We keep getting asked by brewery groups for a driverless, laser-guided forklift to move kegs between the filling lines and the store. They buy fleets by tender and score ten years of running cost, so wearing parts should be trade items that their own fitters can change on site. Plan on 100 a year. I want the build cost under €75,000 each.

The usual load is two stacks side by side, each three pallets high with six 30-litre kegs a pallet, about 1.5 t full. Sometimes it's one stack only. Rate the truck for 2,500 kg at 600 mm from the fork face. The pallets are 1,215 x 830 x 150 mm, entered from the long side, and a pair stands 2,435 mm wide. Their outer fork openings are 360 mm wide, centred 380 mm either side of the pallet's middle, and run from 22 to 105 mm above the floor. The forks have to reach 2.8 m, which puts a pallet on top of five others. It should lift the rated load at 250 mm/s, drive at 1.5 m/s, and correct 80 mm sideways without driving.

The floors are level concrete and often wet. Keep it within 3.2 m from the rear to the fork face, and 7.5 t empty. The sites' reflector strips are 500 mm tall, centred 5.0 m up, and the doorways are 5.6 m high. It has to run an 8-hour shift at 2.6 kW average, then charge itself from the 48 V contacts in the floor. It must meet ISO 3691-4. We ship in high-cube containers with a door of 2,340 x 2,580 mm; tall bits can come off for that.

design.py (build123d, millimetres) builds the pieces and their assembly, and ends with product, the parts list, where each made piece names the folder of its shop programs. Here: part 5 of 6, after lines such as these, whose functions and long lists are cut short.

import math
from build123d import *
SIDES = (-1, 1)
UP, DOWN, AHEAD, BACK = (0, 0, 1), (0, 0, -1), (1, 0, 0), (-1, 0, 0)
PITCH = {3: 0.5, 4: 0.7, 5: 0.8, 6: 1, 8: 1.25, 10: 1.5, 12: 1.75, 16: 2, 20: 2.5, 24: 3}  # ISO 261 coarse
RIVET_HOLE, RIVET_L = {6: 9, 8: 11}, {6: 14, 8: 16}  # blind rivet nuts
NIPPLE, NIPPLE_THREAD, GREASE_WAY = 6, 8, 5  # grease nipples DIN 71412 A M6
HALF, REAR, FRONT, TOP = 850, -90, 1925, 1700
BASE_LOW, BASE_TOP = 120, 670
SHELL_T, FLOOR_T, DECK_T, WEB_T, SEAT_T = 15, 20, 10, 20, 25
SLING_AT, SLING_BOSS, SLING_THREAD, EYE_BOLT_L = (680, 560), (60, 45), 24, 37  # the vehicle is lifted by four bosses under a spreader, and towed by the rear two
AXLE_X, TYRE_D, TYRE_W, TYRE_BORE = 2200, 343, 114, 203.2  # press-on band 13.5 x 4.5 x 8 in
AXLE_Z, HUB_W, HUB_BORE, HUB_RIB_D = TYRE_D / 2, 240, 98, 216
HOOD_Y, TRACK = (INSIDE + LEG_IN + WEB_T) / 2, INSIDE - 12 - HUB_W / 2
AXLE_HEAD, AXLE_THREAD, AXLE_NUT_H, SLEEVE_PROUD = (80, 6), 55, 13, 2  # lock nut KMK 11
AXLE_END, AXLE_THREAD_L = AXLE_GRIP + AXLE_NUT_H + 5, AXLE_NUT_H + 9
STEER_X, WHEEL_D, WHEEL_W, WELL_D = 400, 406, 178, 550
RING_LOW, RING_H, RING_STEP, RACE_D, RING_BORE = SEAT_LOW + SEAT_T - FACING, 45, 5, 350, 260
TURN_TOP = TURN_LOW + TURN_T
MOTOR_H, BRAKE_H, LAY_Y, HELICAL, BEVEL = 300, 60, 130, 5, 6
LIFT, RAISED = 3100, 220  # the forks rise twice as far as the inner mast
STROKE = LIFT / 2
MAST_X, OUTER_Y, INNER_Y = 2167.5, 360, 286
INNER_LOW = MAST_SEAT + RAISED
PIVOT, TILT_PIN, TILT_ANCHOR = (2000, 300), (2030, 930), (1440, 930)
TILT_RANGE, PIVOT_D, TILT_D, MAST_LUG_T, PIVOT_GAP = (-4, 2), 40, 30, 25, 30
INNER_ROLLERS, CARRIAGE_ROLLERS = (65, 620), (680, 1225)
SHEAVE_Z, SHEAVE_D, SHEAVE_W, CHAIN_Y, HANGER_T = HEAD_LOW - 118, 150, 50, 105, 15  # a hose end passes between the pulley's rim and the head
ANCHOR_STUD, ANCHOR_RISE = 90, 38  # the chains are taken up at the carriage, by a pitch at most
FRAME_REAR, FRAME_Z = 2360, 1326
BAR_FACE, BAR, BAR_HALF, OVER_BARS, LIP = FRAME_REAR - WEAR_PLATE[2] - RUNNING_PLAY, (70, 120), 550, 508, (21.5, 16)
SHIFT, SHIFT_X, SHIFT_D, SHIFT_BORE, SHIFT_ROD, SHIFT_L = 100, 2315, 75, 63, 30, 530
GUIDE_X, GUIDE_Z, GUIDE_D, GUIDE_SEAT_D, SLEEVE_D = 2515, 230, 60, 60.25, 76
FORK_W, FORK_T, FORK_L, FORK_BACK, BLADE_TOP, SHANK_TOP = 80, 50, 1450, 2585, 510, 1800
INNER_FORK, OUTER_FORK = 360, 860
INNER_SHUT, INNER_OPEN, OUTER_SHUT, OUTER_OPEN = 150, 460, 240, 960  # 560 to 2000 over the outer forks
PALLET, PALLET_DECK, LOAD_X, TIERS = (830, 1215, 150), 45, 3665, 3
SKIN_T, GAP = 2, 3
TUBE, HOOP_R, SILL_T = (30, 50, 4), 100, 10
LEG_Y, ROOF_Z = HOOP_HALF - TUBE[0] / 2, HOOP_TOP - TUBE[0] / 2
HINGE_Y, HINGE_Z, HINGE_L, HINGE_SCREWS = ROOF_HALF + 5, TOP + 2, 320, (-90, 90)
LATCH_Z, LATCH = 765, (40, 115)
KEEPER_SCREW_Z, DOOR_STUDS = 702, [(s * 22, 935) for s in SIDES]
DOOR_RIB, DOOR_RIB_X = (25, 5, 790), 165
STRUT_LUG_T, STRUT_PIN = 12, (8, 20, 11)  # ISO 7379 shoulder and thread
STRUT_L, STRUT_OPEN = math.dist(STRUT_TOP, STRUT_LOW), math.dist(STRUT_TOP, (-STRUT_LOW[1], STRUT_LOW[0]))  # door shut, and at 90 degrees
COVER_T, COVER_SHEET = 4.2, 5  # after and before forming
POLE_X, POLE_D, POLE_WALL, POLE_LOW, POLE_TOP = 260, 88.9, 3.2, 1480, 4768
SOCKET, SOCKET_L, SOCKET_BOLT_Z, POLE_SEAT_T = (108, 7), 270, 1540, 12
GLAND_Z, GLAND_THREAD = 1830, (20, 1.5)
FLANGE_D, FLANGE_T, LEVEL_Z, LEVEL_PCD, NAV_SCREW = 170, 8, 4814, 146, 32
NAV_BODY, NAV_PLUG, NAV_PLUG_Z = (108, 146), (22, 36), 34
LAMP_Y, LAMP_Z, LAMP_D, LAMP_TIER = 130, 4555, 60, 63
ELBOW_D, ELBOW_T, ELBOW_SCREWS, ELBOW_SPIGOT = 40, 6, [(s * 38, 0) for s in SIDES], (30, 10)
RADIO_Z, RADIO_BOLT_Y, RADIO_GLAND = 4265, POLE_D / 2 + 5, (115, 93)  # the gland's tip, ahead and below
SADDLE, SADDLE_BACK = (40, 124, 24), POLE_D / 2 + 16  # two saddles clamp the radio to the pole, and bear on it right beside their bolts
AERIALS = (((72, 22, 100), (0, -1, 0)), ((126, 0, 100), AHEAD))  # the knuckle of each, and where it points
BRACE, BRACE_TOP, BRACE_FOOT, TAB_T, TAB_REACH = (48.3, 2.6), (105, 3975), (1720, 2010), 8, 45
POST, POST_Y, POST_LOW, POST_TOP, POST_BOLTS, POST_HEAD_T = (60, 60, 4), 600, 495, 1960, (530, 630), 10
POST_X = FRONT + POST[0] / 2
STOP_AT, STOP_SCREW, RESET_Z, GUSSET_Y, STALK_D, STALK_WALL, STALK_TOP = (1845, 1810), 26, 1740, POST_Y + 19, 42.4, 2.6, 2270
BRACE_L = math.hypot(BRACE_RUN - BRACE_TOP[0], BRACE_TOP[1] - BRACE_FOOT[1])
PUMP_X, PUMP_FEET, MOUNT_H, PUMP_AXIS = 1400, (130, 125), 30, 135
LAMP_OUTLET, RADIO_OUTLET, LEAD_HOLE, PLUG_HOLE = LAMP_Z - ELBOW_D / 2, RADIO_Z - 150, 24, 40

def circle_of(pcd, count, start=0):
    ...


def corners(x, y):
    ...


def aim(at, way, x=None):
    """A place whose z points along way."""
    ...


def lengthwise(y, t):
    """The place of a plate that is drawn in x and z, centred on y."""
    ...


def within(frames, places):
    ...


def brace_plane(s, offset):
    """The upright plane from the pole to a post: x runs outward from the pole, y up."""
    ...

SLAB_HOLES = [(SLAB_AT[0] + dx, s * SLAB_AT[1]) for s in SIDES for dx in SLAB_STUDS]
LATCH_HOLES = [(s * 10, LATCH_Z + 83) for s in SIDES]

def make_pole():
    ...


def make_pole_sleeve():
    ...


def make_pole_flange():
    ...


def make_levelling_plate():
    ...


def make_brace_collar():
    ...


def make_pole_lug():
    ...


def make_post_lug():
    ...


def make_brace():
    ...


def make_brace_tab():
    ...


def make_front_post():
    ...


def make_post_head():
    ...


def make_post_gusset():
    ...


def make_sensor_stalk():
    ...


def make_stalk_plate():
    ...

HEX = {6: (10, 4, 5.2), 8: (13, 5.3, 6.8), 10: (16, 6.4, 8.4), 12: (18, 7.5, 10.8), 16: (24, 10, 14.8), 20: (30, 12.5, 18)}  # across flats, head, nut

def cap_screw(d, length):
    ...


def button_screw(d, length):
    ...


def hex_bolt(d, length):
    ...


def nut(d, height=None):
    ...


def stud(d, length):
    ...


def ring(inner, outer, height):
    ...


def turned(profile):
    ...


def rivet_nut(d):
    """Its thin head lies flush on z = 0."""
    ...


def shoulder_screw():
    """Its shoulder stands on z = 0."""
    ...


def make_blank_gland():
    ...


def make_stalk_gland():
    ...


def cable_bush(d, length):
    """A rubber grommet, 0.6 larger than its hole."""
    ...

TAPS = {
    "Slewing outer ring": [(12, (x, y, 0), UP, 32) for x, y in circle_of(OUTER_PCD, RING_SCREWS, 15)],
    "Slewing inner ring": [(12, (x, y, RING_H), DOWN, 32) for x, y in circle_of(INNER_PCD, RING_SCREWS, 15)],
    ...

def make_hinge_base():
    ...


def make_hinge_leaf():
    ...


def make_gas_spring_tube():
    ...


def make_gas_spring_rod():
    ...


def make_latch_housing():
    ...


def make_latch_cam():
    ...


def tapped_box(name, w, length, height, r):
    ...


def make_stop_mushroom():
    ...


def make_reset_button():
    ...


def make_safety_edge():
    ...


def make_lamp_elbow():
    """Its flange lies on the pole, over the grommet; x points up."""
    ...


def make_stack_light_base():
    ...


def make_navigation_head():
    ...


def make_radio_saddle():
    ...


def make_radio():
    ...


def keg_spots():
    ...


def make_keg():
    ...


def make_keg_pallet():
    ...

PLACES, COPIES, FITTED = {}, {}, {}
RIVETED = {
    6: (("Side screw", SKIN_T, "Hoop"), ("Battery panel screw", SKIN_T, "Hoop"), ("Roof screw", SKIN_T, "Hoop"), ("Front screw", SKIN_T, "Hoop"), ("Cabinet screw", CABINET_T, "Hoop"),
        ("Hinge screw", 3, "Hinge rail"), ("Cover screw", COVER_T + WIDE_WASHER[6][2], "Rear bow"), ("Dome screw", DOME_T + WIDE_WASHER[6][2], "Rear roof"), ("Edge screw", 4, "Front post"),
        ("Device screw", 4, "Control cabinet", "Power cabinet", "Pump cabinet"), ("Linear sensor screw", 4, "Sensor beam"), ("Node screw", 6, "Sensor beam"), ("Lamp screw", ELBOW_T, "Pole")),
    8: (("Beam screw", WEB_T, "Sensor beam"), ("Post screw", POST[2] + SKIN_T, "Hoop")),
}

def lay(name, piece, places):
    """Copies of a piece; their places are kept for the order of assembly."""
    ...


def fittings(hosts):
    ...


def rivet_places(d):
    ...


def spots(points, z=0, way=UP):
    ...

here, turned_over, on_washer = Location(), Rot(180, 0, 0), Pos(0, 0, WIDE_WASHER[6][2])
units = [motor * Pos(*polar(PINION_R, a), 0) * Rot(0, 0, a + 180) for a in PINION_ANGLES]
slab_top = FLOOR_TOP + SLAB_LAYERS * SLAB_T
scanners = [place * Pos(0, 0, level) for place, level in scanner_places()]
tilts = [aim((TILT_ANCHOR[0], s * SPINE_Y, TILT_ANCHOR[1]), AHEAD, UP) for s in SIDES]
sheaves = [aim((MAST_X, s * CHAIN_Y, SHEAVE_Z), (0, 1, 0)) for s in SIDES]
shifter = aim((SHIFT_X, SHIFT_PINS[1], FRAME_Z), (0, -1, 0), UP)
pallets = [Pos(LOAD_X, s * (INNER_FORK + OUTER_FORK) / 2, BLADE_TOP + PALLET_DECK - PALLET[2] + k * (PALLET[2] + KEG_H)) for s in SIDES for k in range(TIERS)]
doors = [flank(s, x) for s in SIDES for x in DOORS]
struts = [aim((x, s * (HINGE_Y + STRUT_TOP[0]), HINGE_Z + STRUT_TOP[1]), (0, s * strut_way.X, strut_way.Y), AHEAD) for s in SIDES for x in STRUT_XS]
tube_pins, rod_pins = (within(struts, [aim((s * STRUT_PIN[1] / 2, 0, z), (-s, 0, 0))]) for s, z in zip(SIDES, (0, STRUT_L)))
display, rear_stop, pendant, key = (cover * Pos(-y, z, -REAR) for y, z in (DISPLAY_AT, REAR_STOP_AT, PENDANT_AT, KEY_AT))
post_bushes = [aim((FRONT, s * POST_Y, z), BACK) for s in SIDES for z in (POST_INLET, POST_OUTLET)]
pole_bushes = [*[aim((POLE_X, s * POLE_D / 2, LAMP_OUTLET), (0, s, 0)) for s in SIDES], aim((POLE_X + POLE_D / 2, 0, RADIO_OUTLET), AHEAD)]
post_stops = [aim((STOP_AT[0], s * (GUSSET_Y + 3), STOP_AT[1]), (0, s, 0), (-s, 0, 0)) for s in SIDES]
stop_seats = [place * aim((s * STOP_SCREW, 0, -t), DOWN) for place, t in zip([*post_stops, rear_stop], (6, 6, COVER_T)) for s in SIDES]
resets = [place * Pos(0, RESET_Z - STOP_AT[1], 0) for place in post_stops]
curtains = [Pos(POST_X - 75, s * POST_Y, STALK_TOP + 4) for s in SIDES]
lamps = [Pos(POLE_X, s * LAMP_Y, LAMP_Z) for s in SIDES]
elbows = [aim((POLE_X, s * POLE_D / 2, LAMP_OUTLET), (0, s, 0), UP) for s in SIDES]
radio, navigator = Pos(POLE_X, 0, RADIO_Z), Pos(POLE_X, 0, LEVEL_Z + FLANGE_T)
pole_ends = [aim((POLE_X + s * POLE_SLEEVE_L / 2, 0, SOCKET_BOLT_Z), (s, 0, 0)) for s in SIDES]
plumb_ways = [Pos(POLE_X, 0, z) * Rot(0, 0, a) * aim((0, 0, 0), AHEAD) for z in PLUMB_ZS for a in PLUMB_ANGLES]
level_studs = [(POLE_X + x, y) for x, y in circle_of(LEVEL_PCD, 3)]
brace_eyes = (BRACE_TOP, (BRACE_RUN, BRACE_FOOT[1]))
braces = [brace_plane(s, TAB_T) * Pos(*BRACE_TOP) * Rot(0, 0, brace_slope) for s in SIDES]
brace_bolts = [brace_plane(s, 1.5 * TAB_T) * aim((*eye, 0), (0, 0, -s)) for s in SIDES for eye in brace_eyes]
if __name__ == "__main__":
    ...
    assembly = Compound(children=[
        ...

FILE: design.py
        *lay("Gas spring tube", make_gas_spring_tube(), struts),  # Gas spring tube
        *lay("Gas spring rod", make_gas_spring_rod(), struts),  # Gas spring rod
        *lay("Strut screw", shoulder_screw(), tube_pins + rod_pins),  # Strut screw
        *lay("Strut nut", nut(6), within(rod_pins, [aim((0, 0, -DOOR_RIB[1]), DOWN)])),  # Strut nut
        *lay("Hinge base", make_hinge_base(), doors),  # Hinge base
        *lay("Hinge leaf", make_hinge_leaf(), doors),  # Hinge leaf
        *lay("Hinge screw", button_screw(6, 16), within(doors, [aim((x, HALF - HINGE_Y + 2, ROOF_Z - TUBE[0]), (0, -1, 0)) for x in HINGE_SCREWS])),  # Hinge screw
        *lay("Door screw", button_screw(6, 8), within(doors, spots([(x, HALF - HINGE_Y - 22) for x in HINGE_SCREWS], TOP))),  # Door screw
        *lay("Latch housing", make_latch_housing(), doors),  # Latch housing
        *lay("Latch cam", make_latch_cam(), doors),  # Latch cam
        *lay("Latch screw", cap_screw(4, 8), within(doors, [aim((x, SKIN_T, z), (0, 1, 0)) for x, z in LATCH_HOLES])),  # Latch screw
        *lay("Door stud", button_screw(6, 10), within(doors, [aim((x, 0, z), (0, -1, 0)) for x, z in DOOR_STUDS])),  # Door stud
        *lay("Door stud nut", nut(6), within(doors, [aim((x, SKIN_T, z), (0, 1, 0)) for x, z in DOOR_STUDS])),  # Door stud nut
        *lay("Front post", make_front_post(), [Pos(POST_X, s * POST_Y, POST_LOW) for s in SIDES]),  # Front post
        *lay("Post head", make_post_head(), [Pos(0, s * POST_Y, POST_TOP) for s in SIDES]),  # Post head
        *lay("Post gusset", make_post_gusset(), [lengthwise(s * GUSSET_Y, 6) for s in SIDES]),  # Post gusset
        *lay("Post lug", make_post_lug(), [brace_plane(s, 0) * Pos(*brace_eyes[1], -TAB_T / 2) for s in SIDES]),  # Post lug
        *lay("Sensor stalk", make_sensor_stalk(), [Pos(POST_X, s * POST_Y, POST_TOP + POST_HEAD_T) for s in SIDES]),  # Sensor stalk
        *lay("Stalk plate", make_stalk_plate(), [Pos(POST_X, s * POST_Y, STALK_TOP) for s in SIDES]),  # Stalk plate
        *lay("Stalk gland", make_stalk_gland(), within(PLACES["Stalk plate"], [Pos(0, 0, 4)])),  # Stalk gland
        *lay("Post bolt", cap_screw(12, 20), [aim((FRONT + POST[2], s * POST_Y, z), AHEAD) for s in SIDES for z in POST_BOLTS]),  # Post bolt
        *lay("Post screw", cap_screw(8, 20), [aim((FRONT + POST[2], s * POST_Y, ROOF_Z), AHEAD) for s in SIDES]),  # Post screw
        *lay("Cable bush", cable_bush(LEAD_HOLE, 6), post_bushes + pole_bushes),  # Cable bush
        *lay("Safety edge", make_safety_edge(), [Pos(FRONT + POST[0], s * POST_Y, 0) for s in SIDES]),  # Safety edge
        *lay("Edge screw", button_screw(6, 16), within(PLACES["Safety edge"], [aim((4, 0, z), AHEAD) for z in (730, 1620)])),  # Edge screw
        *lay("Curtain sensor", tapped_box("Curtain sensor", 70, 64, 86, 14), curtains),  # Curtain sensor
        *lay("Curtain screw", cap_screw(5, 12), within(curtains, spots([(s * 22, 0) for s in SIDES], -4, DOWN))),  # Curtain screw
        *lay("Stop button box", tapped_box("Stop button box", 76, 84, 45, 8), [*post_stops, rear_stop]),  # Stop button box
        *lay("Emergency stop button", make_stop_mushroom(), within([*post_stops, rear_stop], [Pos(0, 0, 45)])),  # Emergency stop button
        *lay("Stop box screw", cap_screw(6, 20), within(stop_seats, [on_washer])),  # Stop box screw
        *lay("Reset button", make_reset_button(), resets),  # Reset button
        *lay("Button nut", ring(22, 30, 6), [place * aim((0, 0, -t), DOWN) for place, t in zip([*resets, pendant, key], (6, 6, COVER_T, COVER_T))]),  # Button nut
        *lay("Pole", make_pole(), [Pos(POLE_X, 0, POLE_LOW)]),  # Pole
        *lay("Pole sleeve", make_pole_sleeve(), [pole_ends[0] * turned_over]),  # Pole sleeve
        *lay("Pole washer", ring(13, 24, 2.5), pole_ends),  # Pole washer
        *lay("Pole bolt", hex_bolt(12, 130), [pole_ends[0] * Pos(0, 0, 2.5)]),  # Pole bolt
        *lay("Pole nut", nut(12), [pole_ends[1] * Pos(0, 0, 2.5)]),  # Pole nut
        *lay("Plumb screw", hex_bolt(8, 20), within(plumb_ways, [Pos(0, 0, POLE_D / 2 + 20)])),  # Plumb screw
        *lay("Plumb nut", nut(8, 4), within(plumb_ways, [Pos(0, 0, SOCKET[0] / 2)])),  # Plumb nut
        *lay("Blank gland", make_blank_gland(), [aim((POLE_X + POLE_D / 2, 0, GLAND_Z), AHEAD)]),  # Blank gland
        *lay("Pole lug", make_pole_lug(), [brace_plane(s, 0) * Pos(*BRACE_TOP, -TAB_T / 2) for s in SIDES]),  # Pole lug
        *lay("Brace collar", make_brace_collar(), [Pos(POLE_X, 0, BRACE_TOP[1] + 22)]),  # Brace collar

        *lay("Pole flange", make_pole_flange(), [Pos(POLE_X, 0, POLE_TOP)]),  # Pole flange
        *lay("Brace", make_brace(), within(braces, [aim((TAB_REACH, 0, 0), AHEAD)])),  # Brace
        *lay("Brace tab", make_brace_tab(), within(braces, [here, Pos(BRACE_L, 0, 0) * Rot(0, 0, 180)])),  # Brace tab
        *lay("Brace bolt", hex_bolt(12, 30), brace_bolts),  # Brace bolt
        *lay("Brace nut", nut(12), within(brace_bolts, [aim((0, 0, -2 * TAB_T), DOWN)])),  # Brace nut
        *lay("Levelling stud", stud(8, 70), spots(level_studs, POLE_TOP + 68)),  # Levelling stud
        *lay("Levelling nut", nut(8), [p for z in (POLE_TOP + FLANGE_T, LEVEL_Z - HEX[8][2], LEVEL_Z + FLANGE_T) for p in spots(level_studs, z)]),  # Levelling nut
        *lay("Levelling plate", make_levelling_plate(), [Pos(POLE_X, 0, LEVEL_Z)]),  # Levelling plate
        *lay("Navigation scanner", tapped_box("Navigation scanner", NAV_BODY[0], *NAV_BODY, 34), [navigator]),  # Navigation scanner
        *lay("Navigation scanner window", make_navigation_head(), [navigator * Pos(0, 0, NAV_BODY[1])]),  # Navigation scanner window
        *lay("Navigation scanner plug", stud(*NAV_PLUG), [navigator * aim((-NAV_BODY[0] / 2, 0, NAV_PLUG_Z), AHEAD)]),  # Navigation scanner plug
        *lay("Navigation screw", cap_screw(6, 16), within([navigator], spots(corners(NAV_SCREW, NAV_SCREW), -FLANGE_T, DOWN))),  # Navigation screw
        *lay("Lamp elbow", make_lamp_elbow(), elbows),  # Lamp elbow
        *lay("Stack light base", make_stack_light_base(), lamps),  # Stack light base
        *lay("Blue lamp", stud(LAMP_D, LAMP_TIER), [lamps[0] * Pos(0, 0, 2 * LAMP_TIER)]),  # Blue lamp
        *lay("Red lamp", stud(LAMP_D, LAMP_TIER), [lamps[1] * Pos(0, 0, 2 * LAMP_TIER)]),  # Red lamp
        *lay("Amber lamp", stud(LAMP_D, LAMP_TIER), within(lamps, [Pos(0, 0, 3 * LAMP_TIER)])),  # Amber lamp
        *lay("Stack light cap", turned([(0, 0), (LAMP_D / 2, 0), (LAMP_D / 2, 14, 8), (0, 14)]), PLACES["Amber lamp"]),  # Stack light cap
        *lay("Lamp screw", button_screw(6, 20), within(elbows, spots(ELBOW_SCREWS, ELBOW_T))),  # Lamp screw
        *lay("Radio", make_radio(), [radio]),  # Radio
        *lay("Radio aerial", turned([(0, 30), (6.5, 30), (5, 110, 4), (0, 110)]), within([radio], [aim(*aerial) for aerial in AERIALS])),  # Radio aerial
        *lay("Radio foot", make_radio_saddle(), [radio]),  # Radio foot
        *lay("Radio saddle", make_radio_saddle(), [radio * Rot(0, 0, 180)]),  # Radio saddle
        *lay("Radio bolt", hex_bolt(8, 150), within([radio], [aim((SADDLE_BACK, s * RADIO_BOLT_Y, 0), AHEAD, UP) for s in SIDES])),  # Radio bolt
        *lay("Radio nut", nut(8), within([radio], [aim((-SADDLE_BACK, s * RADIO_BOLT_Y, 0), BACK, UP) for s in SIDES])),  # Radio nut
        *lay("Rivet nut", rivet_nut(6), rivet_places(6)),  # Rivet nut
        *lay("Heavy rivet nut", rivet_nut(8), rivet_places(8)),  # Heavy rivet nut
        *lay("Keg pallet", make_keg_pallet(), pallets),  # Keg pallet
        *lay("Keg", make_keg(), within(pallets, [Pos(x, y, PALLET[2]) * Rot(0, 0, 70 * k) for k, (x, y) in enumerate(keg_spots())])),  # Keg
    ])

    GREY, YELLOW, BLACK, PALE, BLUE = "#9b9e9b paint", "#e2b63e paint", "#17171a paint", "#bfc1bb paint", "#5b93c9 paint"
    ZINC, STEEL, BRIGHT, DARK, RUBBER = "zinc steel", "steel", "chrome", "#202022 plastic", "black rubber"
    S235, S355, DC01, CRMO = "mild steel S235", "structural steel S355", "steel DC01", "alloy steel 42CrMo4"

    def every(*names):
        return [f"{name}-{k + 1}" for name in names for k in range(len(PLACES[name]))]

    def share(k, parts, *names):
        """The k-th of so many equal shares of each piece's copies."""
        return [copy for name in names for i, copy in enumerate(every(name)) if i * parts // len(PLACES[name]) == k]

    def made(material, finish, *names):
        return {name: {"folder": name.lower().replace(" ", "_"), "material": material, "finish": finish} for name in names}

    def standard(size, *names, finish=ZINC):
        return {name: {"bought": size, "finish": finish} for name in names}

    def thread(d, start, end, male=True, pitch=None):
        return {"male": male, "d": d, "pitch": pitch or PITCH[d], "from": list(start), "to": list(end)}

    def unit(what, *parts, material="steel", threads=()):
        """A bought unit; each part is a name, a finish and its grams."""
        return {name: {"bought": what, "finish": finish, "material": material, "grams": grams,
                       "threads": [*threads, *[thread(d, at, Vector(at) + Vector(way) * depth, False) for d, at, way, depth in TAPS.get(name, ())]]} for name, finish, grams in parts}

    pieces = {
        **made(S355, GREY, "Floor plate", "Rear plate", "Side plate", "Front plate", "Lifting boss", "Spine", "Bulkhead", "Drive seat", "Deck", "Inner cheek", "Outer cheek", "Pivot lug", "Turning plate"),
        **made(S235, GREY, "Steering flag", "Battery rail", "Wheel hood", "Toe guard", "Toe plate", "Scanner tray", "Tray rim", "Scanner hood", "Skid post", "Skid", "Side strip", "Ballast slab", "Battery retainer", "Scanner bracket",
               "Sill", "Hoop", "Battery guide", "Hinge rail", "Latch keeper", "Strut lug", "Rear bow", "Pole seat", "Pole socket", "Front post", "Post head", "Post gusset", "Post lug"),
        **made(S235, PALE, "Pole", "Pole lug", "Brace collar", "Pole flange", "Brace", "Brace tab", "Levelling plate"),
        **made(S355, BLACK, "Mast foot", "Outer channel", "Middle collar", "Top collar", "Ram clamp", "Anchor plate", "Mast lug", "Tilt lug", "Inner channel", "Inner tie",
               "Mast head", "Head web", "Head packer", "Sheave hanger", "Roller stub",
               "Carriage cheek", "Carriage bar", "Anchor bar", "Frame beam", "Upper beam", "End plate", "Centre plate", "Frame rib", "Shift rib", "Guide sleeve", "Beam sleeve", "Beam stay",
               "Top hook", "Carriage hook", "Outer carrier", "Inner carrier", "Backrest strap"),
        "Shift lug": made(S355, BLACK, "Tilt lug")["Tilt lug"],
        **made(S235, ZINC, "Pole sleeve"),
        **made(S235, BLACK, "Hose guard", "Backrest bar", "Guide cap", "Sensor bracket", "Sensor stalk", "Stalk plate"),
        **made(CRMO, ZINC, "Axle pin", "Pivot pin", "Tilt pin", "Sheave pin"),
        "Shift pin": made(CRMO, ZINC, "Tilt pin")["Tilt pin"],
        **made(CRMO, "blackened steel", "Steering pinion"),
        **made("steel C45", "blackened steel", "Wheel hub", "Axle spacer", "Axle sleeve"),
        **made("phosphor bronze", "bronze", "Hook gib"),
        **made("acetal (POM)", DARK, "Hose pulley"),
        **made("aluminium 6063-T6", "aluminium", "Sensor beam"),
        **made("aluminium 5052-H32", "#d9d9d2 paint", "Window frame"),
        **made("rubber EPDM", RUBBER, "Window gasket"),
        **made("acrylic", "clear", "Window pane"),
        **made("galvanised steel DX51D", ZINC, "Control cabinet", "Power cabinet", "Pump cabinet", "Board tray"),
        **made(DC01, YELLOW, "Near rear panel", "Far rear panel", "Near front panel", "Far front panel", "Rear roof", "Front roof", "Front panel", "Front rib", "Door"),
        **made(S235, YELLOW, "Door rib"),
        **made(DC01, GREY, "Battery panel", "Middle roof"),
        **made("ABS", "#e2b63e plastic", "Rear cover"),
        **made("ABS", "#c3c4c2 plastic", "Pole dome"),
        **made("FR4", "green plastic", "Valve driver board"),

        # Screws are set with medium thread lock. Those that touch ABS or acrylic go without, since it would craze them, and are only drawn snug.
        **standard("ISO4762 M3x8", "Board screw"),
        **standard("ISO4762 M4x8", "Latch screw"),
        **standard("ISO4762 M4x10", "Fan screw", "Handle screw"),
        **standard("ISO4762 M4x12", "Window screw"),
        **standard("ISO4762 M5x12", "Encoder screw", "Magnet screw", "Curtain screw"),
        **standard("ISO4762 M5x16", "Junction screw", "Switch screw"),
        **standard("ISO4762 M6x12", "Pallet sensor screw", "Hood screw"),
        **standard("ISO4762 M6x16", "Scanner screw", "Sensor bracket screw", "Navigation screw", "Linear sensor screw", "Device screw"),
        **standard("ISO4762 M6x20", "Mast sensor screw", "Node screw", "Stop box screw"),
        **standard("ISO4762 M8x16", "Bracket screw", "Earth screw"),
        **standard("ISO4762 M8x20", "Valve screw", "Attachment valve screw", "Collector screw", "Post screw"),
        **standard("ISO4762 M8x30", "Unit screw", "Manifold screw", "Mast manifold screw"),
        **standard("ISO4762 M8x45", "Hose guard screw", finish="blackened steel"),
        **standard("ISO4762 M8x50", "Gib screw"),
        **standard("ISO4762 M8x75", "Brake screw"),
        **standard("ISO4762 M10x20", "Tank screw", "Sill screw"),
        **standard("ISO4762 M10x30", "Pump screw", "Cylinder screw", "Motor screw"),
        **standard("ISO4762 M10x45", "Seat screw"),
        **standard("ISO4762 M12x20", "Post bolt"),
        **standard("ISO4762 M12x45", "Inner ring screw"),
        **standard("ISO4762 M12x50", "Outer ring screw"),
        **standard("ISO4762 M16x20", "Steering stop screw"),
        **standard("ISO4762 M16x100", "Spread rod screw", "Inner rod screw", finish="blackened steel"),
        **standard("ISO7380 M6x8", "Door screw", finish=YELLOW),
        **standard("ISO7380 M6x10", "Door stud", finish=YELLOW),
        **standard("ISO7380 M6x16", "Cabinet screw", "Hinge screw", "Edge screw", "Battery panel screw", "Cover screw", "Display screw", "Dome screw"),
        **standard("ISO7380 M6x16", "Side screw", "Roof screw", "Front screw", finish=YELLOW),
        **standard("ISO7380 M6x20", "Lamp screw", finish="blackened steel"),
        **standard("ISO7380 M10x16", "Strip screw", "Keeper screw", finish="blackened steel"),
        **standard("ISO10642 M6x16", "Wear plate screw"),
        **standard("ISO10642 M10x45", "Gearbox screw"),
        **standard("ISO4017 M8x20", "Pin screw", "Plumb screw"),
        **standard("ISO4017 M8x35", "Beam screw"),
        **standard("ISO4017 M8x150", "Radio bolt"),
        **standard("ISO4017 M10x20", "Retainer screw"),
        **standard("ISO4017 M10x30", "Roller screw"),
        **standard("ISO4017 M10x30", "Ram clamp screw", finish="blackened steel"),
        **standard("ISO4017 M10x35", "Wheel brake screw"),
        **standard("ISO4017 M12x25", "Pinion screw"),
        **standard("ISO4017 M12x30", "Brace bolt"),
        **standard("ISO4017 M12x40", "Strap screw"),
        **standard("ISO4017 M12x130", "Pole bolt"),
        **standard("ISO4017 M16x30", "Guide screw", finish="blackened steel"),
        **standard("ISO4017 M16x40", "Wheel bolt", "Ram foot screw"),
        **standard("ISO4017 M16x45", "Ram head screw", finish="blackened steel"),
        **standard("ISO4017 M16x80", "Anchor bolt", finish="blackened steel"),
        **standard("ISO4017 M16x120", "Hook bolt", finish="blackened steel"),
        **standard("ISO4032 M6", "Strut nut", "Door stud nut"),
        **standard("ISO4032 M8", "Levelling nut", "Radio nut"),
        **standard("ISO4032 M10", "Mount nut"),
        **standard("ISO4032 M12", "Pole nut", "Brace nut"),
        **standard("ISO4032 M20", "Ballast nut", "Anchor nut"),
        **standard("ISO4035 M8", "Plumb nut"),
        **standard("ISO4035 M12x1", "Switch nut"),
        **standard("ISO2338 10x30", "Ring dowel", finish=STEEL),
        **standard("ISO2338 12x36", "Hub pin", finish=STEEL),
        **standard("ISO7089 M12", "Pole washer"),
        **standard("ROD M8x70", "Levelling stud"),
        **standard(f"ROD M20x{slab_top + 30 - BASE_LOW}", "Ballast stud"),
        **standard("STANDOFF M3x12", "Board standoff"),
        **unit("ISO 10642 countersunk screw M16 x 70, 10.9", ("Fork screw", "blackened steel", 125), threads=[thread(16, (0, 0, -9), (0, 0, -70))]),
        **unit("ISO 7379 shoulder screw 8 x 20, M6, 12.9", ("Strut screw", "blackened steel", 15), threads=[thread(6, (0, 0, 0), (0, 0, -STRUT_PIN[2]))]),
        **unit("blind rivet nut M6, thin head", ("Rivet nut", ZINC, 4), threads=[thread(6, (0, 0, 0), (0, 0, -RIVET_L[6]), False)]),
        **unit("blind rivet nut M8, thin head", ("Heavy rivet nut", ZINC, 6), threads=[thread(8, (0, 0, 0), (0, 0, -RIVET_L[8]), False)]),
        **unit("push-in edge protector for 2 mm sheet", ("Slot edging", RUBBER, 10), material="rubber EPDM"),
        **unit("push-in cable grommet for a 24 mm hole", ("Cable bush", RUBBER, 1.6), material="rubber EPDM"),
        **unit("push-in cable grommet for a 40 mm hole", ("Scanner cable bush", RUBBER, 7), ("Brake cable bush", RUBBER, 7), material="rubber EPDM"),
        **unit("ISO 7093 wide washer 6", ("Cover washer", ZINC, 2.8)),
        **unit("ISO 7093 wide washer 12", ("Pinion washer", ZINC, 22)),
        **unit("ISO 7093 wide washer 20", ("Ballast washer", ZINC, 78)),
        **unit("grease nipple DIN 71412 A M6", ("Grease nipple", ZINC, 3), threads=[thread(NIPPLE, (0, 0, 0), (0, 0, -5.5))]),
        **unit("cable gland M20 x 1.5 with a blanking plug", ("Blank gland", "#bfc1bb plastic", 12), material="PA6", threads=[thread(GLAND_THREAD[0], (0, 0, 0), (0, 0, -6), pitch=GLAND_THREAD[1])]),
        **unit("self-locking shaft nut KMK 11, M55 x 2", ("Axle nut", ZINC, 160), threads=[thread(AXLE_THREAD, (0, 0, 0), (0, 0, AXLE_NUT_H), False, 2)]),
        **unit("split cable gland M20 x 1.5", ("Stalk gland", "#bfc1bb plastic", 11), material="PA6", threads=[thread(GLAND_THREAD[0], (0, 0, 0), (0, 0, -6), pitch=GLAND_THREAD[1])]),
        **unit("bolt-on swivel lifting eye M24, 4000 kg in every direction", ("Lifting eye", "#b5301f paint", 1400), threads=[thread(SLING_THREAD, (0, 0, 0), (0, 0, -EYE_BOLT_L))]),
        **unit("threaded blanking plug M24", ("Lifting plug", "#9b9e9b plastic", 8), material="PA6", threads=[thread(SLING_THREAD, (0, 0, 0), (0, 0, -15))]),  # two more eyes take their places for a lift

        **unit("polyurethane press-on tyre 343 x 114 x 203 on a steel band, 2400 kg", ("Load tyre", "#4a3a2a rubber", 12500), material="polyurethane"),
        **unit("taper roller bearing 32212, 60 x 110 x 29.75", ("Taper bearing cup", STEEL, 380), ("Taper bearing cone", STEEL, 770)),
        **unit("radial lip seal 80 x 110 x 12, NBR", ("Hub seal", RUBBER, 70), material="rubber NBR"),
        **unit("spring-applied disc brake 600 N m with release screws, 24 V 70 W", ("Wheel brake stator", ZINC, 13800), ("Wheel brake rotor", STEEL, 3900)),
        **unit("spherical plain bearing GE 40 ES-2RS, 40 x 62 x 28, 100 kN, greased through its bore", ("Pivot bearing", STEEL, 320)),
        **unit("spherical plain bearing GE 30 ES-2RS, 30 x 47 x 22, 62 kN, greased through its bore", ("Tilt bearing", STEEL, 155), ("Shift bearing", STEEL, 155)),
        **unit("self-lubricating wear plate 300 x 38 x 10, bronze with graphite plugs", ("Wear plate", "bronze", 900), material="phosphor bronze"),
        **unit("hardened precision shaft 60 h6, cut to 2100, both ends tapped M16", ("Guide bar", STEEL, 46500)),
        **unit("steel-backed plain bush 60 x 65 x 30, lined with acetal with grease pockets", ("Carrier bush", STEEL, 110)),
        **unit("forged fork 80 x 50 x 1450 to ISO 2330, 1250 kg at 600, bolt-on shank, with a photoelectric tip sensor, 24 V", ("Fork", BLACK, 78800), ("Tip sensor", DARK, 40)),
        **unit("four-point slewing bearing, race 350, 110 outer teeth of module 4, sealed", ("Slewing outer ring", STEEL, 17500), ("Slewing inner ring", STEEL, 15500)),
        **unit("helical-bevel wheel gearbox 30:1 in oil, 1500 N m, output on taper roller bearings", ("Gearbox case", "#3d4247 paint", 62000), ("Gearbox input", STEEL, 1600),
               ("Gearbox layshaft", STEEL, 9000), ("Gearbox output", STEEL, 14000)),
        **unit("polyurethane drive wheel 406 x 178 on a cast iron centre, 4200 kg", ("Drive wheel", "#4a3a2a rubber", 44000), material="polyurethane"),
        **unit("AC traction motor 48 V 6 kW, 2400 rpm, 24 N m, 55 N m peak", ("Traction stator", "#3d4247 paint", 36000), ("Traction rotor", STEEL, 16000)),
        **unit("spring-applied brake with 35 N m springs and release screws, 24 V 45 W", ("Traction brake", ZINC, 8500)),
        **unit("hollow-shaft safety encoder, sin/cos, with a second output for the inverter, 24 V", ("Traction encoder", "#e8c21a paint", 400), material="aluminium"),
        **unit("servo motor 48 V 1.5 kW, 3000 rpm, with encoder and planetary gearbox 50:1, 200 N m, 320 N m peak", ("Steering gearmotor", "#3d4247 paint", 15000), ("Steering output shaft", STEEL, 900)),
        **unit("absolute encoder on a bearing block, two channels, 24 V", ("Steering encoder", "#e8c21a paint", 2000), ("Feedback shaft", STEEL, 900)),
        **unit("inductive proximity switch M12 x 1, range 4 mm, 24 V", ("Steering limit switch", BRIGHT, 30), threads=[thread(12, (0, 0, 0), (0, 0, -55), pitch=1)]),
        **unit("sensor junction box, 4 x M12", ("Switch junction box", DARK, 120), material="PA6"),
        **unit("safety laser scanner 270 deg, 24 V 8 W", ("Safety scanner", "#e8c21a paint", 1000), ("Safety scanner window", DARK, 200), material="aluminium"),
        **unit("anti-vibration mount 50 x 30 with steel studs M10", ("Rubber mount", RUBBER, 140), threads=[thread(10, (0, 0, 0), (0, 0, -18)), thread(10, (0, 0, MOUNT_H), (0, 0, MOUNT_H + 25))]),
        **unit("AC pump motor 48 V 15 kW short duty, 2400 rpm, with encoder", ("Pump motor", "#3d4247 paint", 72000)),
        **unit("gear pump 22.5 cm3, 51 L/min, 200 bar", ("Gear pump", "aluminium", 5000), material="aluminium"),
        **unit("hydraulic tank 40 L with breather, suction strainer at its floor and return pipe under the oil, filled with 35 L", ("Oil tank", "#3d4247 paint", 58000)),
        **unit("hydraulic valve block, 8 solenoids 24 V 16 W, compensated proportional lowering valve with CAN driver, pressure sensor, relief 200 bar, load-holding valves",
               ("Valve block", "aluminium", 15000), material="aluminium"),
        **unit("return filter 10 um", ("Return filter", "aluminium", 1600), material="aluminium"),
        **unit("proportional hydraulic valve, five sections with load-holding valves, 200 bar, CAN, 24 V 40 W", ("Attachment valve", BLACK, 13000)),
        **unit("hose manifold, two ways, 200 bar, with a plug coupling", ("Hose manifold", BLACK, 2600)),
        **unit("hose manifold, two ways, 200 bar, with standpipes and a plug coupling", ("Mast manifold", BLACK, 3000)),
        **unit("heavy conveyor roller 40 x 358, 1000 kg, axle tapped M10", ("Battery roller", ZINC, 2600)),
        **unit("valve-regulated lead-acid traction battery 48 V 620 Ah, DIN 43531 C", ("Battery", "#2b2d30 paint", 939000)),
        **unit("charging collector for floor pads, two sprung contacts, 200 A", ("Charging collector", DARK, 2200), material="PA6"),
        **unit("inductive proximity switch, block, range 4 mm, 24 V", ("Retainer switch", "#e8c21a plastic", 30), material="PA6"),
        **unit("hydraulic cylinder, double acting, bore 70, rod 36, stroke 68, 160 bar working, 210 at most, rod clevis on an adjusting thread", ("Tilt cylinder barrel", BLACK, 12000), ("Tilt cylinder rod", "brass", 5000)),  # its clevis is yellow zinc plated
        **unit("hydraulic lift cylinder, single acting, rod 60, stroke 1550, 160 bar working, 210 at most, with foot spigot, burst valve and ball end",
               ("Ram barrel", BLACK, 22500), ("Ram rod", BRIGHT, 37000), ("Ram ball cup", BRIGHT, 1100)),
        **unit("hydraulic cylinder, double acting, bore 63, rod 30, stroke 200, 200 bar, with clevises and linear encoder", ("Shift cylinder barrel", BLACK, 5800), ("Shift cylinder rod", BRIGHT, 4200)),
        **unit("hydraulic cylinder, double acting, bore 40, rod 25, stroke 720, 200 bar", ("Spread cylinder barrel", BLACK, 5600), ("Spread cylinder rod", BRIGHT, 3900)),
        **unit("hydraulic cylinder, double acting, bore 40, rod 25, stroke 310, 200 bar, with linear encoder", ("Inner cylinder barrel", BLACK, 3200), ("Inner cylinder rod", BRIGHT, 1900)),
        **unit("leaf chain sheave 150 x 40 with its roller bearing", ("Sheave inner ring", STEEL, 1100), ("Chain sheave", "blackened steel", 4900)),
        **unit("combined mast roller bearing 123 x 60, oversize 123.8, 34 kN, axial roller adjustable", ("Combined roller", STEEL, 2600)),
        **unit("leaf chain anchor M20 for BL646", ("Chain anchor", "blackened steel", 520), threads=[thread(20, (0, 0, -5), (0, 0, -ANCHOR_STUD))]),
        **unit("draw-wire encoder 2 m, absolute, 24 V", ("Height encoder", BLACK, 900), material="aluminium"),
        **unit("draw-wire safety encoder 4 m, absolute, two channels, 24 V", ("Fork height encoder", BLACK, 1100), material="aluminium"),
        **unit("inclinometer, absolute tilt encoder, 24 V", ("Tilt inclinometer", BLUE, 150), material="aluminium"),
        **unit("photoelectric distance sensor, 24 V", ("Pallet sensor", BLUE, 200), material="aluminium"),
        **unit("magnetostrictive linear encoder 750 mm, 24 V", ("Linear sensor", "aluminium", 1100), material="aluminium"),
        **unit("CAN sensor node, 8 x M12, 24 V", ("Sensor node", DARK, 200), material="PA6"),
        **unit("position magnet in a holder", ("Position magnet", DARK, 40), material="PA6"),
        **unit("tube plug 80 x 50", ("Backrest cap", DARK, 25), material="LDPE"),
        **unit("tube plug 120 x 80", ("Beam cap", "#d9d9d2 plastic", 60), material="LDPE"),
        **unit("industrial navigation computer, 24 V 40 W, CAN and Ethernet", ("Navigation computer", "aluminium", 2500), material="aluminium"),
        **unit("safety controller with drive monitor and 8 A relay output, two channels, 24 V", ("Safety controller", "#e8c21a plastic", 1400), material="PC"),
        **unit("safety relay, two channels, three 6 A outputs with suppressors, 24 V", ("Brake relay", "#e8c21a plastic", 400), material="PC"),
        **unit("CAN input and output module, 24 V", ("IO module", "#8a8d90 plastic", 900), material="PC"),
        **unit("isolated converter 48 V to 24 V, 800 W", ("DC converter", "aluminium", 2100), material="aluminium"),
        **unit("warning horn 24 V 5 W", ("Horn", DARK, 200), material="ABS"),
        **unit("AC motor inverter 48 V 450 A with safe torque off, CAN", ("Traction inverter", "aluminium", 5500), ("Pump inverter", "aluminium", 5500), material="aluminium"),
        **unit("servo inverter 48 V 70 A with safe torque off, CAN", ("Steering inverter", "aluminium", 1500), material="aluminium"),
        **unit("battery plug and socket 640 A", ("Battery socket", DARK, 1600), material="PA6"),
        **unit("main fuse 500 A in its holder", ("Main fuse", "#d9d9d2 plastic", 450), material="PA6"),
        **unit("main contactor 48 V 800 A, coil 24 V", ("Main contactor", DARK, 2900), material="PA6"),
        **unit("precharge relay 48 V 20 A with a resistor of 10 ohm 100 W, coil 24 V", ("Precharge relay", "aluminium", 450), material="aluminium"),
        **unit("branch fuses 355 A, 250 A, 80 A, 200 A, 30 A and two of 10 A on two bus bars", ("Branch fuses", "#d9d9d2 plastic", 1100), material="PA6"),
        **unit("bus bar 800 A with six studs and a cover", ("Minus bar", DARK, 700), material="PA6"),
        **unit("charge contactor 48 V 250 A, coil 24 V", ("Charge contactor", DARK, 800), material="PA6"),
        **unit("fuse block, 7.5 A, 10 A, 10 A, 7.5 A and 15 A, 24 V", ("Control fuses", "#d9d9d2 plastic", 150), material="PA6"),
        **unit("operator display 10 inch, 24 V 12 W", ("Display", DARK, 1900), material="PC"),
        **unit("pendant socket for a 22 mm hole", ("Pendant socket", DARK, 60), material="PA6", threads=[thread(22, (0, 0, 0), (0, 0, -20), pitch=1.5)]),
        **unit("key switch for a 22 mm hole, 24 V", ("Key switch", DARK, 70), material="PA6", threads=[thread(22, (0, 0, 0), (0, 0, -20), pitch=1.5)]),
        **unit("reset push button for a 22 mm hole, with label holder, 24 V", ("Reset button", DARK, 50), material="PA6", threads=[thread(22, (0, 0, 0), (0, 0, -20), pitch=1.5)]),
        **unit("ring nut M22 x 1.5", ("Button nut", DARK, 4), material="PA6", threads=[thread(22, (0, 0, 0), (0, 0, 6), False, 1.5)]),
        **unit("filter fan 150 x 150, 24 V 5 W", ("Filter fan", "#b9b9b2 plastic", 450), material="ABS"),
        **unit("low grip handle 100 x 70", ("Roof handle", "#d9a62e plastic", 70), material="PA6"),
        **unit("concealed hinge 320 with a 90 deg stop", ("Hinge base", YELLOW, 480), ("Hinge leaf", YELLOW, 330)),
        **unit("gas spring 6/15, stroke 140, 400 N, with eyes", ("Gas spring tube", BLACK, 130), ("Gas spring rod", BRIGHT, 70)),
        **unit("quarter-turn cam latch with detent", ("Latch housing", "#2a1c16 paint", 140), ("Latch cam", "#2a1c16 paint", 60), material="zinc"),
        **unit("pressure-sensitive safety edge 950 on its rail, 24 V", ("Safety edge", DARK, 800), material="aluminium"),
        **unit("laser curtain sensor, 24 V 4 W", ("Curtain sensor", "#1c2440 paint", 250), material="aluminium"),
        **unit("emergency stop button in its box, two contacts, 24 V", ("Stop button box", "#e8c21a plastic", 150), ("Emergency stop button", "#d0301e plastic", 40), material="PC"),
        **unit("laser navigation scanner 360 deg, 24 V 30 W", ("Navigation scanner", BLUE, 2700), ("Navigation scanner window", "#26262a plastic", 600), ("Navigation scanner plug", "aluminium", 35), material="aluminium"),
        **unit("stack light 60, LED 24 V 4 W", ("Stack light base", DARK, 160), ("Blue lamp", "#3350a8 plastic", 70), ("Red lamp", "#b5301f plastic", 70), ("Amber lamp", "#ff9a2a plastic", 70),
               ("Stack light cap", DARK, 10), material="PC"),
        **unit("elbow foot with a spigot M30 x 1.5", ("Lamp elbow", DARK, 120), material="PA6",
               threads=[thread(ELBOW_SPIGOT[0], *[(ELBOW_D / 2 + x, 0, LAMP_Y - POLE_D / 2) for x in (0, ELBOW_SPIGOT[1])], pitch=1.5)]),
        **unit("wireless client with two aerials and a pole foot, 24 V 6 W", ("Radio", "#778789 plastic", 640), ("Radio aerial", DARK, 15), material="PC"),
        **unit("wireless client with two aerials and a pole foot, 24 V 6 W", ("Radio foot", ZINC, 630), material="steel"),
        **unit("mast clamp saddle for 88.9 tube and two bolts M8", ("Radio saddle", ZINC, 630), material="steel"),
        **unit("stainless steel beer keg 30 L, empty", ("Keg", "#d4d4d0 paint", 9500), material="stainless steel 304"),
        **unit("plastic pallet for six kegs", ("Keg pallet", "#1d1c1d plastic", 14000), material="HDPE"),
    }
    for name in ("Keg", "Keg pallet"):
        pieces[name]["prop"] = True
    pieces["Floor plate"]["threads"] = [thread(20, (x, y, 0), (x, y, FLOOR_T), False) for x, y in SLAB_HOLES]
    pieces["Pole flange"]["threads"] = [thread(8, (x, y, 0), (x, y, FLANGE_T), False) for x, y in circle_of(LEVEL_PCD, 3)]
    pieces["Stack light base"]["threads"] = [thread(ELBOW_SPIGOT[0], (0, 0, 0), (0, 0, ELBOW_SPIGOT[1] + 2), False, 1.5)]
    pieces["Axle pin"]["threads"] = [thread(AXLE_THREAD, (0, 0, AXLE_END - AXLE_THREAD_L), (0, 0, AXLE_END), pitch=2)]

    def rivet_hosts(name, d):
        """Each rivet nut with the copy that it is set in."""
        hosts = []
        for screw, grip, *names in RIVETED[d]:
            boxes = dict(zip(every(*names), (copy.bounding_box() for host in names for copy in COPIES[host])))
            for place in PLACES[screw]:
                at = (place * Pos(0, 0, -grip - 1)).position
                hosts.append(next(copy for copy, box in boxes.items() if all(low < v < high for low, v, high in zip(box.min, at, box.max))))
        return dict(zip(every(name), hosts))

    rivets = {**rivet_hosts("Rivet nut", 6), **rivet_hosts("Heavy rivet nut", 8)}

    def set_in(hosts):
        return [rivet for rivet, host in rivets.items() if host in hosts]

    HANDS = ("near", "far")
    DOOR_NAMES = [f"{hand} {end}" for hand in HANDS for end in ("rear", "front")]
    stubs, rollers, anchors, anchor_nuts, dowels = (every(name) for name in ("Roller stub", "Combined roller", "Chain anchor", "Anchor nut", "Ring dowel"))
    fork_set = ("Fork", "Tip sensor", "Fork screw", "Backrest bar", "Backrest strap", "Strap screw", "Backrest cap", "Carrier bush")
    pinion_set = ("Steering pinion", "Pinion washer", "Pinion screw")
    bodies = {
        "chassis": every("Floor plate"),
        "steering unit": every("Slewing inner ring", "Turning plate", "Inner ring screw", "Gearbox case", "Gearbox screw", "Traction stator", "Motor screw", "Traction brake", "Brake screw", "Traction encoder", "Encoder screw",
                               "Steering gearmotor", "Steering encoder", "Unit screw", "Steering limit switch", "Switch nut", "Steering stop screw", "Switch junction box", "Junction screw") + dowels[2:],
        "drive wheel": every("Gearbox output", "Drive wheel", "Wheel bolt"),
        "layshaft": every("Gearbox layshaft"),
        "traction rotor": every("Traction rotor", "Gearbox input"),
        "steering pinion": every("Steering output shaft") + share(0, 2, *pinion_set),
        "feedback pinion": every("Feedback shaft") + share(1, 2, *pinion_set),
        "outer mast": every("Mast foot", "Outer channel", "Middle collar", "Top collar", "Anchor plate", "Anchor bolt", "Mast lug", "Pivot bearing", "Tilt lug", "Ram barrel", "Ram foot screw", "Ram clamp", "Ram clamp screw",
                            "Mast manifold", "Mast manifold screw", "Height encoder", "Fork height encoder", "Tilt inclinometer", "Mast sensor screw") + anchors[:2] + anchor_nuts[:2] + anchor_nuts[4:6] + every("Tilt bearing")[2:],
        "inner mast": every("Inner channel", "Inner tie", "Mast head", "Head web", "Head packer", "Sheave hanger", "Sheave pin", "Sheave inner ring", "Hose guard", "Hose guard screw",
                            "Ram rod", "Ram ball cup", "Ram head screw") + stubs[:4] + rollers[:4],
        "hose pulley": every("Hose pulley"),
        "carriage": every("Carriage cheek", "Carriage bar", "Anchor bar", "Hose manifold", "Manifold screw") + share(0, 2, "Shift lug", "Shift bearing")
        + stubs[4:] + rollers[4:] + anchors[2:] + anchor_nuts[2:4] + anchor_nuts[6:],
        "attachment": every("Frame beam", "Upper beam", "End plate", "Centre plate", "Frame rib", "Shift rib", "Guide sleeve", "Beam sleeve", "Beam stay", "Top hook", "Hook gib", "Gib screw", "Carriage hook", "Hook bolt",
                            "Wear plate", "Wear plate screw", "Guide bar", "Guide cap", "Guide screw", "Spread cylinder barrel", "Inner cylinder barrel", "Cylinder screw", "Attachment valve", "Attachment valve screw",
                            "Sensor beam", "Beam screw", "Beam cap", "Linear sensor", "Linear sensor screw", "Sensor node", "Node screw") + share(1, 2, "Shift lug", "Shift bearing") + set_in(every("Sensor beam")),
        "shift barrel": every("Shift cylinder barrel") + share(1, 2, "Shift pin"),
        "shift rod": every("Shift cylinder rod") + share(0, 2, "Shift pin"),
    }
    for k, hand in enumerate(HANDS):
        bodies[f"{hand} load wheel"] = share(k, 2, "Wheel hub", "Load tyre", "Taper bearing cup", "Hub seal", "Hub pin", "Wheel brake rotor")
        bodies[f"{hand} tilt barrel"] = share(k, 2, "Tilt cylinder barrel") + share(k, 4, "Tilt pin")
        bodies[f"{hand} tilt rod"] = share(k, 2, "Tilt cylinder rod") + share(k + 2, 4, "Tilt pin")
        bodies[f"{hand} sheave"] = share(k, 2, "Chain sheave")
        bodies[f"{hand} outer fork"] = share(2 * k, 4, *fork_set) + share(k, 2, "Outer carrier", "Spread cylinder rod", "Spread rod screw",
                                                                         "Sensor bracket", "Sensor bracket screw", "Pallet sensor", "Pallet sensor screw", "Position magnet", "Magnet screw")
        bodies[f"{hand} inner fork"] = share(2 * k + 1, 4, *fork_set) + share(k, 2, "Inner carrier", "Inner cylinder rod", "Inner rod screw")
        bodies[f"{hand} load"] = share(k, 2, "Keg pallet", "Keg")
    for k, door in enumerate(DOOR_NAMES):
        bodies[f"{door} door"] = share(k, 4, "Door", "Door rib", "Hinge leaf", "Door screw", "Latch housing", "Latch screw", "Door stud", "Door stud nut", "Strut nut") + share(k + 4, 8, "Strut screw")
        bodies[f"{door} spring tube"], bodies[f"{door} spring rod"] = share(k, 4, "Gas spring tube"), share(k, 4, "Gas spring rod")
        bodies[f"{door} latch"] = share(k, 4, "Latch cam")
    for members in bodies.values():
        members += fittings(members)

    def paired(kind, many, few):
        """Each copy in many with its share of few."""
        many, few = (every(v) if isinstance(v, str) else v for v in (many, few))
        return [[copy, few[i * len(few) // len(many)], kind] for i, copy in enumerate(many)]

    def welded(name, *others):
        """Every copy of name is welded (MAG fillets) to every copy of the others."""
        return [[a, b, "weld"] for a in every(name) for b in every(*others)]

    joins = [
        *welded("Floor plate", "Rear plate", "Side plate", "Front plate", "Spine", "Bulkhead", "Scanner tray", "Skid post"),
        *welded("Side plate", "Rear plate", "Front plate", "Deck"), *welded("Spine", "Rear plate", "Front plate", "Bulkhead"),
        *welded("Deck", "Rear plate", "Front plate", "Battery rail"), *welded("Front plate", "Inner cheek", "Pivot lug"), *paired("weld", "Outer cheek", "Side plate"),
        *paired("weld", "Lifting boss", every("Rear plate", "Front plate")), *welded("Scanner tray", "Tray rim"),
        *welded("Drive seat", "Steering flag"), *paired("press", dowels, every("Slewing outer ring", "Slewing inner ring")), *paired("press", "Hub pin", "Wheel hub"),
        *paired("weld", "Wheel hood", "Outer cheek"), *paired("weld", "Wheel hood", "Inner cheek"), *paired("weld", "Skid", "Skid post"), *paired("weld", "Toe guard", "Toe plate"),
        *paired("weld", "Toe guard", ["Outer cheek-1", "Inner cheek-1", "Outer cheek-2", "Inner cheek-2"]),
        *paired("press", "Load tyre", "Wheel hub"), *paired("press", "Taper bearing cup", "Wheel hub"), *paired("press", "Hub seal", "Wheel hub"),
        *welded("Outer channel", "Mast foot", "Middle collar", "Top collar"), *paired("weld", "Mast lug", "Outer channel"), *paired("weld", "Tilt lug", "Outer channel"),
        *paired("press", "Pivot bearing", "Mast lug"), *paired("press", "Tilt bearing", every("Spine", "Tilt lug")), *paired("press", "Shift bearing", "Shift lug"),
        *welded("Inner channel", "Inner tie", "Mast head"), *welded("Mast head", "Head web", "Sheave hanger"), *welded("Head web", "Sheave hanger", "Head packer"), *paired("weld", "Head packer", "Inner channel"),
        *paired("weld", "Roller stub", every("Inner channel", "Carriage cheek")), *paired("press", "Combined roller", "Roller stub"),
        *welded("Carriage cheek", "Carriage bar", "Anchor bar"),
        *[j for beam in ("Frame beam", "Upper beam") for j in welded(beam, "End plate", "Centre plate", "Frame rib", "Shift rib")], *welded("Centre plate", "Guide sleeve"),
        *welded("Upper beam", "Beam stay", "Top hook"), *welded("Frame beam", "Beam sleeve"), *paired("weld", "Shift lug", ["Carriage cheek-2", "Shift rib-1"]),
        *paired("press", "Carrier bush", ["Outer carrier-1", "Inner carrier-1", "Outer carrier-2", "Inner carrier-2"]),
        *paired("weld", "Backrest strap", "Backrest bar"), *paired("press", "Backrest cap", "Backrest bar"), *paired("press", "Beam cap", "Sensor beam"),
        *welded("Hoop", "Sill", "Hinge rail"), *paired("weld", "Battery guide", ["Hoop-2", "Hoop-3"]), *paired("weld", "Rear bow", ["Hoop-1"]), *paired("weld", ["Hoop-1", "Hoop-2", "Pole socket-1"], "Pole seat"),
        *paired("weld", "Latch keeper", "Sill"), *paired("weld", "Strut lug", "Hinge rail"), *paired("weld", "Door rib", "Door"),
        *paired("press", "Slot edging", "Front panel"), *paired("press", "Board standoff", "Board tray"), *paired("weld", "Front rib", "Front panel"),
        *[j for name in ("Post head", "Post gusset") for j in paired("weld", name, "Front post")],
        *[j for name in ("Post gusset", "Post lug", "Sensor stalk") for j in paired("weld", name, "Post head")], *paired("weld", "Stalk plate", "Sensor stalk"),
        *welded("Pole", "Pole lug", "Brace collar", "Pole flange"), *paired("weld", "Brace tab", "Brace"),
        *[[rivet, host, "crimp"] for rivet, host in rivets.items()],  # set with a pulling tool; the bulge behind the wall isn't drawn
        *paired("press", "Cable bush", ["Front post-1"] * 2 + ["Front post-2"] * 2 + ["Pole-1"] * 3), *paired("press", every("Scanner cable bush", "Brake cable bush"), "Front plate"),
        *paired("rests", "Keg", "Keg pallet"),
        *[[f"Keg pallet-{k + 1}", keg, "rests"] for k in range(2 * TIERS) if k % TIERS for keg in share(k - 1, 2 * TIERS, "Keg")],
    ]

    def joint(name, kind, on, moves, at, axis, travel=None, **more):
        return {"name": name, "type": kind, "on": on, "moves": moves, "at": list(at), "axis": list(axis), **({"range": list(travel)} if travel else {}), **more}

    ACROSS, LIFT_RANGE = (0, 1, 0), (-RAISED, STROKE - RAISED)
    joints = [
        joint("steering", "hinge", "chassis", "steering unit", (STEER_X, 0, RING_LOW + 25), UP, (-90, 90)),  # the stop screws meet the flag at 95 degrees
        joint("traction", "hinge", "steering unit", "drive wheel", (STEER_X, 0, WHEEL_D / 2), ACROSS),
        joint("layshaft", "hinge", "steering unit", "layshaft", (STEER_X, LAY_Y, 400), UP),
        joint("traction rotor", "hinge", "steering unit", "traction rotor", (STEER_X, 0, TURN_TOP), UP),
        *[joint(name, "hinge", "steering unit", name, place.position, UP) for name, place in zip(("steering pinion", "feedback pinion"), units)],
        joint("tilt", "hinge", "chassis", "outer mast", (PIVOT[0], 0, PIVOT[1]), ACROSS, TILT_RANGE),
        # The rams raise the inner mast by 1550, and the chains raise the carriage by as much again: 3100 at the forks.
        joint("lift", "slide", "outer mast", "inner mast", (MAST_X, 0, INNER_LOW + 340), UP, LIFT_RANGE),
        joint("carriage", "slide", "inner mast", "carriage", (MAST_X, 0, sum(CARRIAGE_ROLLERS) / 2), UP, LIFT_RANGE),
        joint("hose pulley", "hinge", "inner mast", "hose pulley", (MAST_X, 0, SHEAVE_Z), ACROSS),
        joint("sideshift", "slide", "carriage", "attachment", (BAR_FACE, 0, FRAME_Z), ACROSS, (-SHIFT, SHIFT)),
        joint("shift barrel", "hinge", "attachment", "shift barrel", shifter.position, AHEAD),
        joint("shift rod", "slide", "shift barrel", "shift rod", (shifter * Pos(0, 0, 300)).position, (0, -1, 0), (-SHIFT, SHIFT)),
    ]
    for k, (s, hand) in enumerate(zip(SIDES, HANDS)):
        outward = (0, s, 0)
        joints += [
            joint(f"{hand} load wheel", "hinge", "chassis", f"{hand} load wheel", (AXLE_X, s * TRACK, AXLE_Z), ACROSS),
            joint(f"{hand} tilt barrel", "hinge", "chassis", f"{hand} tilt barrel", tilts[k].position, ACROSS),
            joint(f"{hand} tilt rod", "slide", f"{hand} tilt barrel", f"{hand} tilt rod", tilts[k].position + Vector(300, 0, 0), AHEAD, (-45, 23)),
            joint(f"{hand} sheave", "hinge", "inner mast", f"{hand} sheave", sheaves[k].position, ACROSS),
            joint(f"{hand} spread", "slide", "attachment", f"{hand} outer fork", (GUIDE_X, s * OUTER_FORK, FRAME_Z), outward, (OUTER_SHUT - OUTER_FORK, OUTER_OPEN - OUTER_FORK),
                  after={f"{hand} inner spread": INNER_SHUT - INNER_FORK}),
            joint(f"{hand} inner spread", "slide", "attachment", f"{hand} inner fork", (GUIDE_X, s * INNER_FORK, FRAME_Z), outward, (INNER_SHUT - INNER_FORK, INNER_OPEN - INNER_FORK)),
            joint(f"{hand} load", "slide", f"{hand} inner fork", f"{hand} load", (LOAD_X, s * INNER_FORK, BLADE_TOP), AHEAD, (0, 900), loose=True),  # it rests on the outer fork too
        ]

    for k, (door, place) in enumerate(zip(DOOR_NAMES, doors)):
        s = SIDES[k // 2]
        joints += [
            joint(f"{door} door", "hinge", "chassis", f"{door} door", (place.position.X, s * HINGE_Y, HINGE_Z), (s, 0, 0), (0, 90), after={f"{door} latch": 90},
                  holds_by=share(k, 4, "Gas spring tube", "Gas spring rod")),
            joint(f"{door} spring tube", "hinge", "chassis", f"{door} spring tube", struts[k].position, (s, 0, 0)),
            joint(f"{door} spring rod", "slide", f"{door} spring tube", f"{door} spring rod", (struts[k] * Pos(0, 0, 200)).position, Plane(struts[k]).z_dir, (-2, STRUT_OPEN - STRUT_L + 0.3)),
            joint(f"{door} latch", "hinge", f"{door} door", f"{door} latch", (place.position.X, s * HALF, LATCH_Z), ACROSS, holds_by=[f"Latch housing-{k + 1}", f"Latch cam-{k + 1}"]),
        ]

    def put(copies, way, travel=None):
        """One step a copy; way is a direction with its travel, or a list of moves from the copy's place outward."""
        move = {"from": list(way), "travel": travel} if travel else {"path": [list(v) for v in way]}
        return [{"put": [copy], **move} for copy in (every(copies) if isinstance(copies, str) else copies)]

    def together(copies, way, travel=None):
        return [{**put(copies[:1], way, travel)[0], "put": copies}]

    def axial(copies, travel):
        """Copies that come along their own z; those with the same direction share a step."""
        ways = {}
        for copy in every(copies) if isinstance(copies, str) else copies:
            name, _, number = copy.rpartition("-")
            way = Plane(PLACES[name][int(number) - 1]).z_dir * math.copysign(1, travel)
            ways.setdefault(tuple(round(v, 4) + 0.0 for v in way), []).append(copy)
        return [{"put": group, "from": list(way), "travel": abs(travel)} for way, group in ways.items()]

    def sideways(name, travel):
        """The near half of the copies comes from -y and the far half from +y; with a negative travel, the other way."""
        return [step for k, s in enumerate(SIDES) for step in put(share(k, 2, name), (0, math.copysign(1, s * travel), 0), abs(travel))]

    def pinned(pins, travel):
        """Pins, then their screws and grease nipples."""
        return [*axial(pins, -travel), *axial(fittings(pins), 25)]

    def group(name, first, steps, way=None, travel=None):
        """Built aside on its first copies, then put in."""
        built = [{"group": name, "steps": [{"put": [first] if isinstance(first, str) else first}, *steps]}]
        return built + (put([f"@{name}"], way, travel) if way else [])

    order = [
        # chassis, on trestles until its wheels are in; each weldment is painted before its bearings and rivet nuts go in
        {"put": ["Floor plate-1"]}, *put("Spine", UP, 900), *put("Bulkhead", UP, 600), *put("Rear plate", BACK, 350),
        *put("Front plate", AHEAD, 60), *sideways("Side plate", 60), *put("Pivot lug", AHEAD, 150), *put("Inner cheek", AHEAD, 560), *sideways("Outer cheek", 60), *put("Wheel hood", UP, 400),
        *put("Toe guard", DOWN, 30), *put("Toe plate", AHEAD, 40), *put("Scanner tray", DOWN, 30), *put("Tray rim", DOWN, 30), *axial("Lifting boss", 50), *put("Skid post", DOWN, 30), *put("Skid", DOWN, 20),
        *put("Deck", UP, 350), *put("Battery rail", UP, 100), *sideways("Side strip", 30), *axial("Strip screw", 20), *axial(every("Scanner cable bush", "Brake cable bush"), 25), *axial("Earth screw", 20),
        *axial("Lifting eye", 45), *axial("Lifting plug", 20), *axial("Charging collector", 12), *axial("Collector screw", 25), *axial(every("Tilt bearing")[:2], -25),
        *group("seat", "Drive seat-1", put("Steering flag", UP, 60), [(0, 0, 5), (-55, 0, 0), (0, 0, 300)]), *axial("Seat screw", 50),
        *axial("Ballast stud", 600), *put("Ballast slab", UP, 620), *axial("Ballast washer", 40), *axial("Ballast nut", 40),
    ]
    for k, hand in enumerate(HANDS):  # load wheels
        ends = [[f"Taper bearing {part}-{2 * k + i}" for part in ("cup", "cone")] for i in (1, 2)]
        order += group(f"{hand} wheel", f"Wheel hub-{k + 1}", [*axial(share(k, 2, "Load tyre"), 120), *[step for pair in ends for step in axial(pair, 50)],
                                                                *axial(share(k, 2, "Hub seal"), 20), *axial(share(2 * k, 4, "Axle spacer"), 20), *axial(share(k, 2, "Axle sleeve"), 25), *axial(share(k, 2, "Hub pin"), -25),
                                                                *together(share(k, 2, "Wheel brake stator", "Wheel brake rotor"), (0, -SIDES[k], 0), 25)], DOWN, 400)
    for k in range(4):  # safety scanners
        steps = [*together(share(k, 4, "Safety scanner", "Safety scanner window"), Plane(scanners[k]).x_dir, 30), *axial(share(k, 4, "Scanner screw"), 20)]
        order += group(f"scanner {k + 1}", f"Scanner bracket-{k + 1}", steps, [(0, 0, 5), (-160, 0, 0)] if k == 1 else [(0, 0, 650)])
        order += put(share(k, 4, "Bracket screw"), [(0, 0, 30), (62, 0, 0), (0, 0, 600)] if k == 1 else [(0, 0, 600)])
    order += [
        *put("Scanner hood", BACK, 130), *axial("Hood screw", 15), *axial(every("Axle spacer")[1::2], 25), *axial("Axle pin", -380), *axial("Axle nut", 25), *axial("Wheel brake screw", 40),
        # steering and traction
        *group("slewing bearing", every("Slewing outer ring", "Slewing inner ring"), [*axial(dowels[:2], -20), *axial(dowels[2:], 20)], UP, 300), *axial("Outer ring screw", 60),
        *group("turntable", "Turning plate-1", axial("Steering stop screw", 25), UP, 300), *axial("Inner ring screw", 50),
        *group("wheel drive", every("Gearbox case", "Gearbox input", "Gearbox layshaft", "Gearbox output"), [*put("Drive wheel", (0, -1, 0), 200), *axial("Wheel bolt", 45)], DOWN, 600), *axial("Gearbox screw", 50),
        *together(every("Traction stator", "Traction rotor"), UP, 200), *axial("Motor screw", 35), *put("Traction brake", UP, 100), *axial("Brake screw", 80), *put("Traction encoder", UP, 40), *axial("Encoder screw", 15),
    ]
    for k, parts in enumerate((("Steering gearmotor", "Steering output shaft"), ("Steering encoder", "Feedback shaft"))):
        order += group(parts[0].lower() + " set", every(*parts), [*put(share(k, 2, "Steering pinion"), DOWN, 60), *axial(share(k, 2, "Pinion washer"), 20), *axial(share(k, 2, "Pinion screw"), 45)], UP, 200)
    order += [
        *axial("Unit screw", 35), *axial("Steering limit switch", 30), *axial("Switch nut", 40), *put("Switch junction box", UP, 100), *axial("Junction screw", 20),
        # hydraulic supply and battery bed
        *axial("Rubber mount", 60), *group("pump", "Pump motor-1", [*axial("Gear pump", 30), *axial("Pump screw", 35)], UP, 600), *axial("Mount nut", 20),
        *put("Oil tank", UP, 600), *axial("Tank screw", 25), *put("Valve block", UP, 300), *put("Return filter", UP, 300), *axial("Valve screw", 25),
        *put("Battery roller", UP, 100), *axial("Roller screw", 35), *axial("Retainer switch", 30), *axial("Switch screw", 20),
        *[step for k in range(2) for step in together(share(k, 2, "Tilt cylinder barrel", "Tilt cylinder rod"), AHEAD, 600)],
        *pinned(every("Tilt pin")[:2], 70),
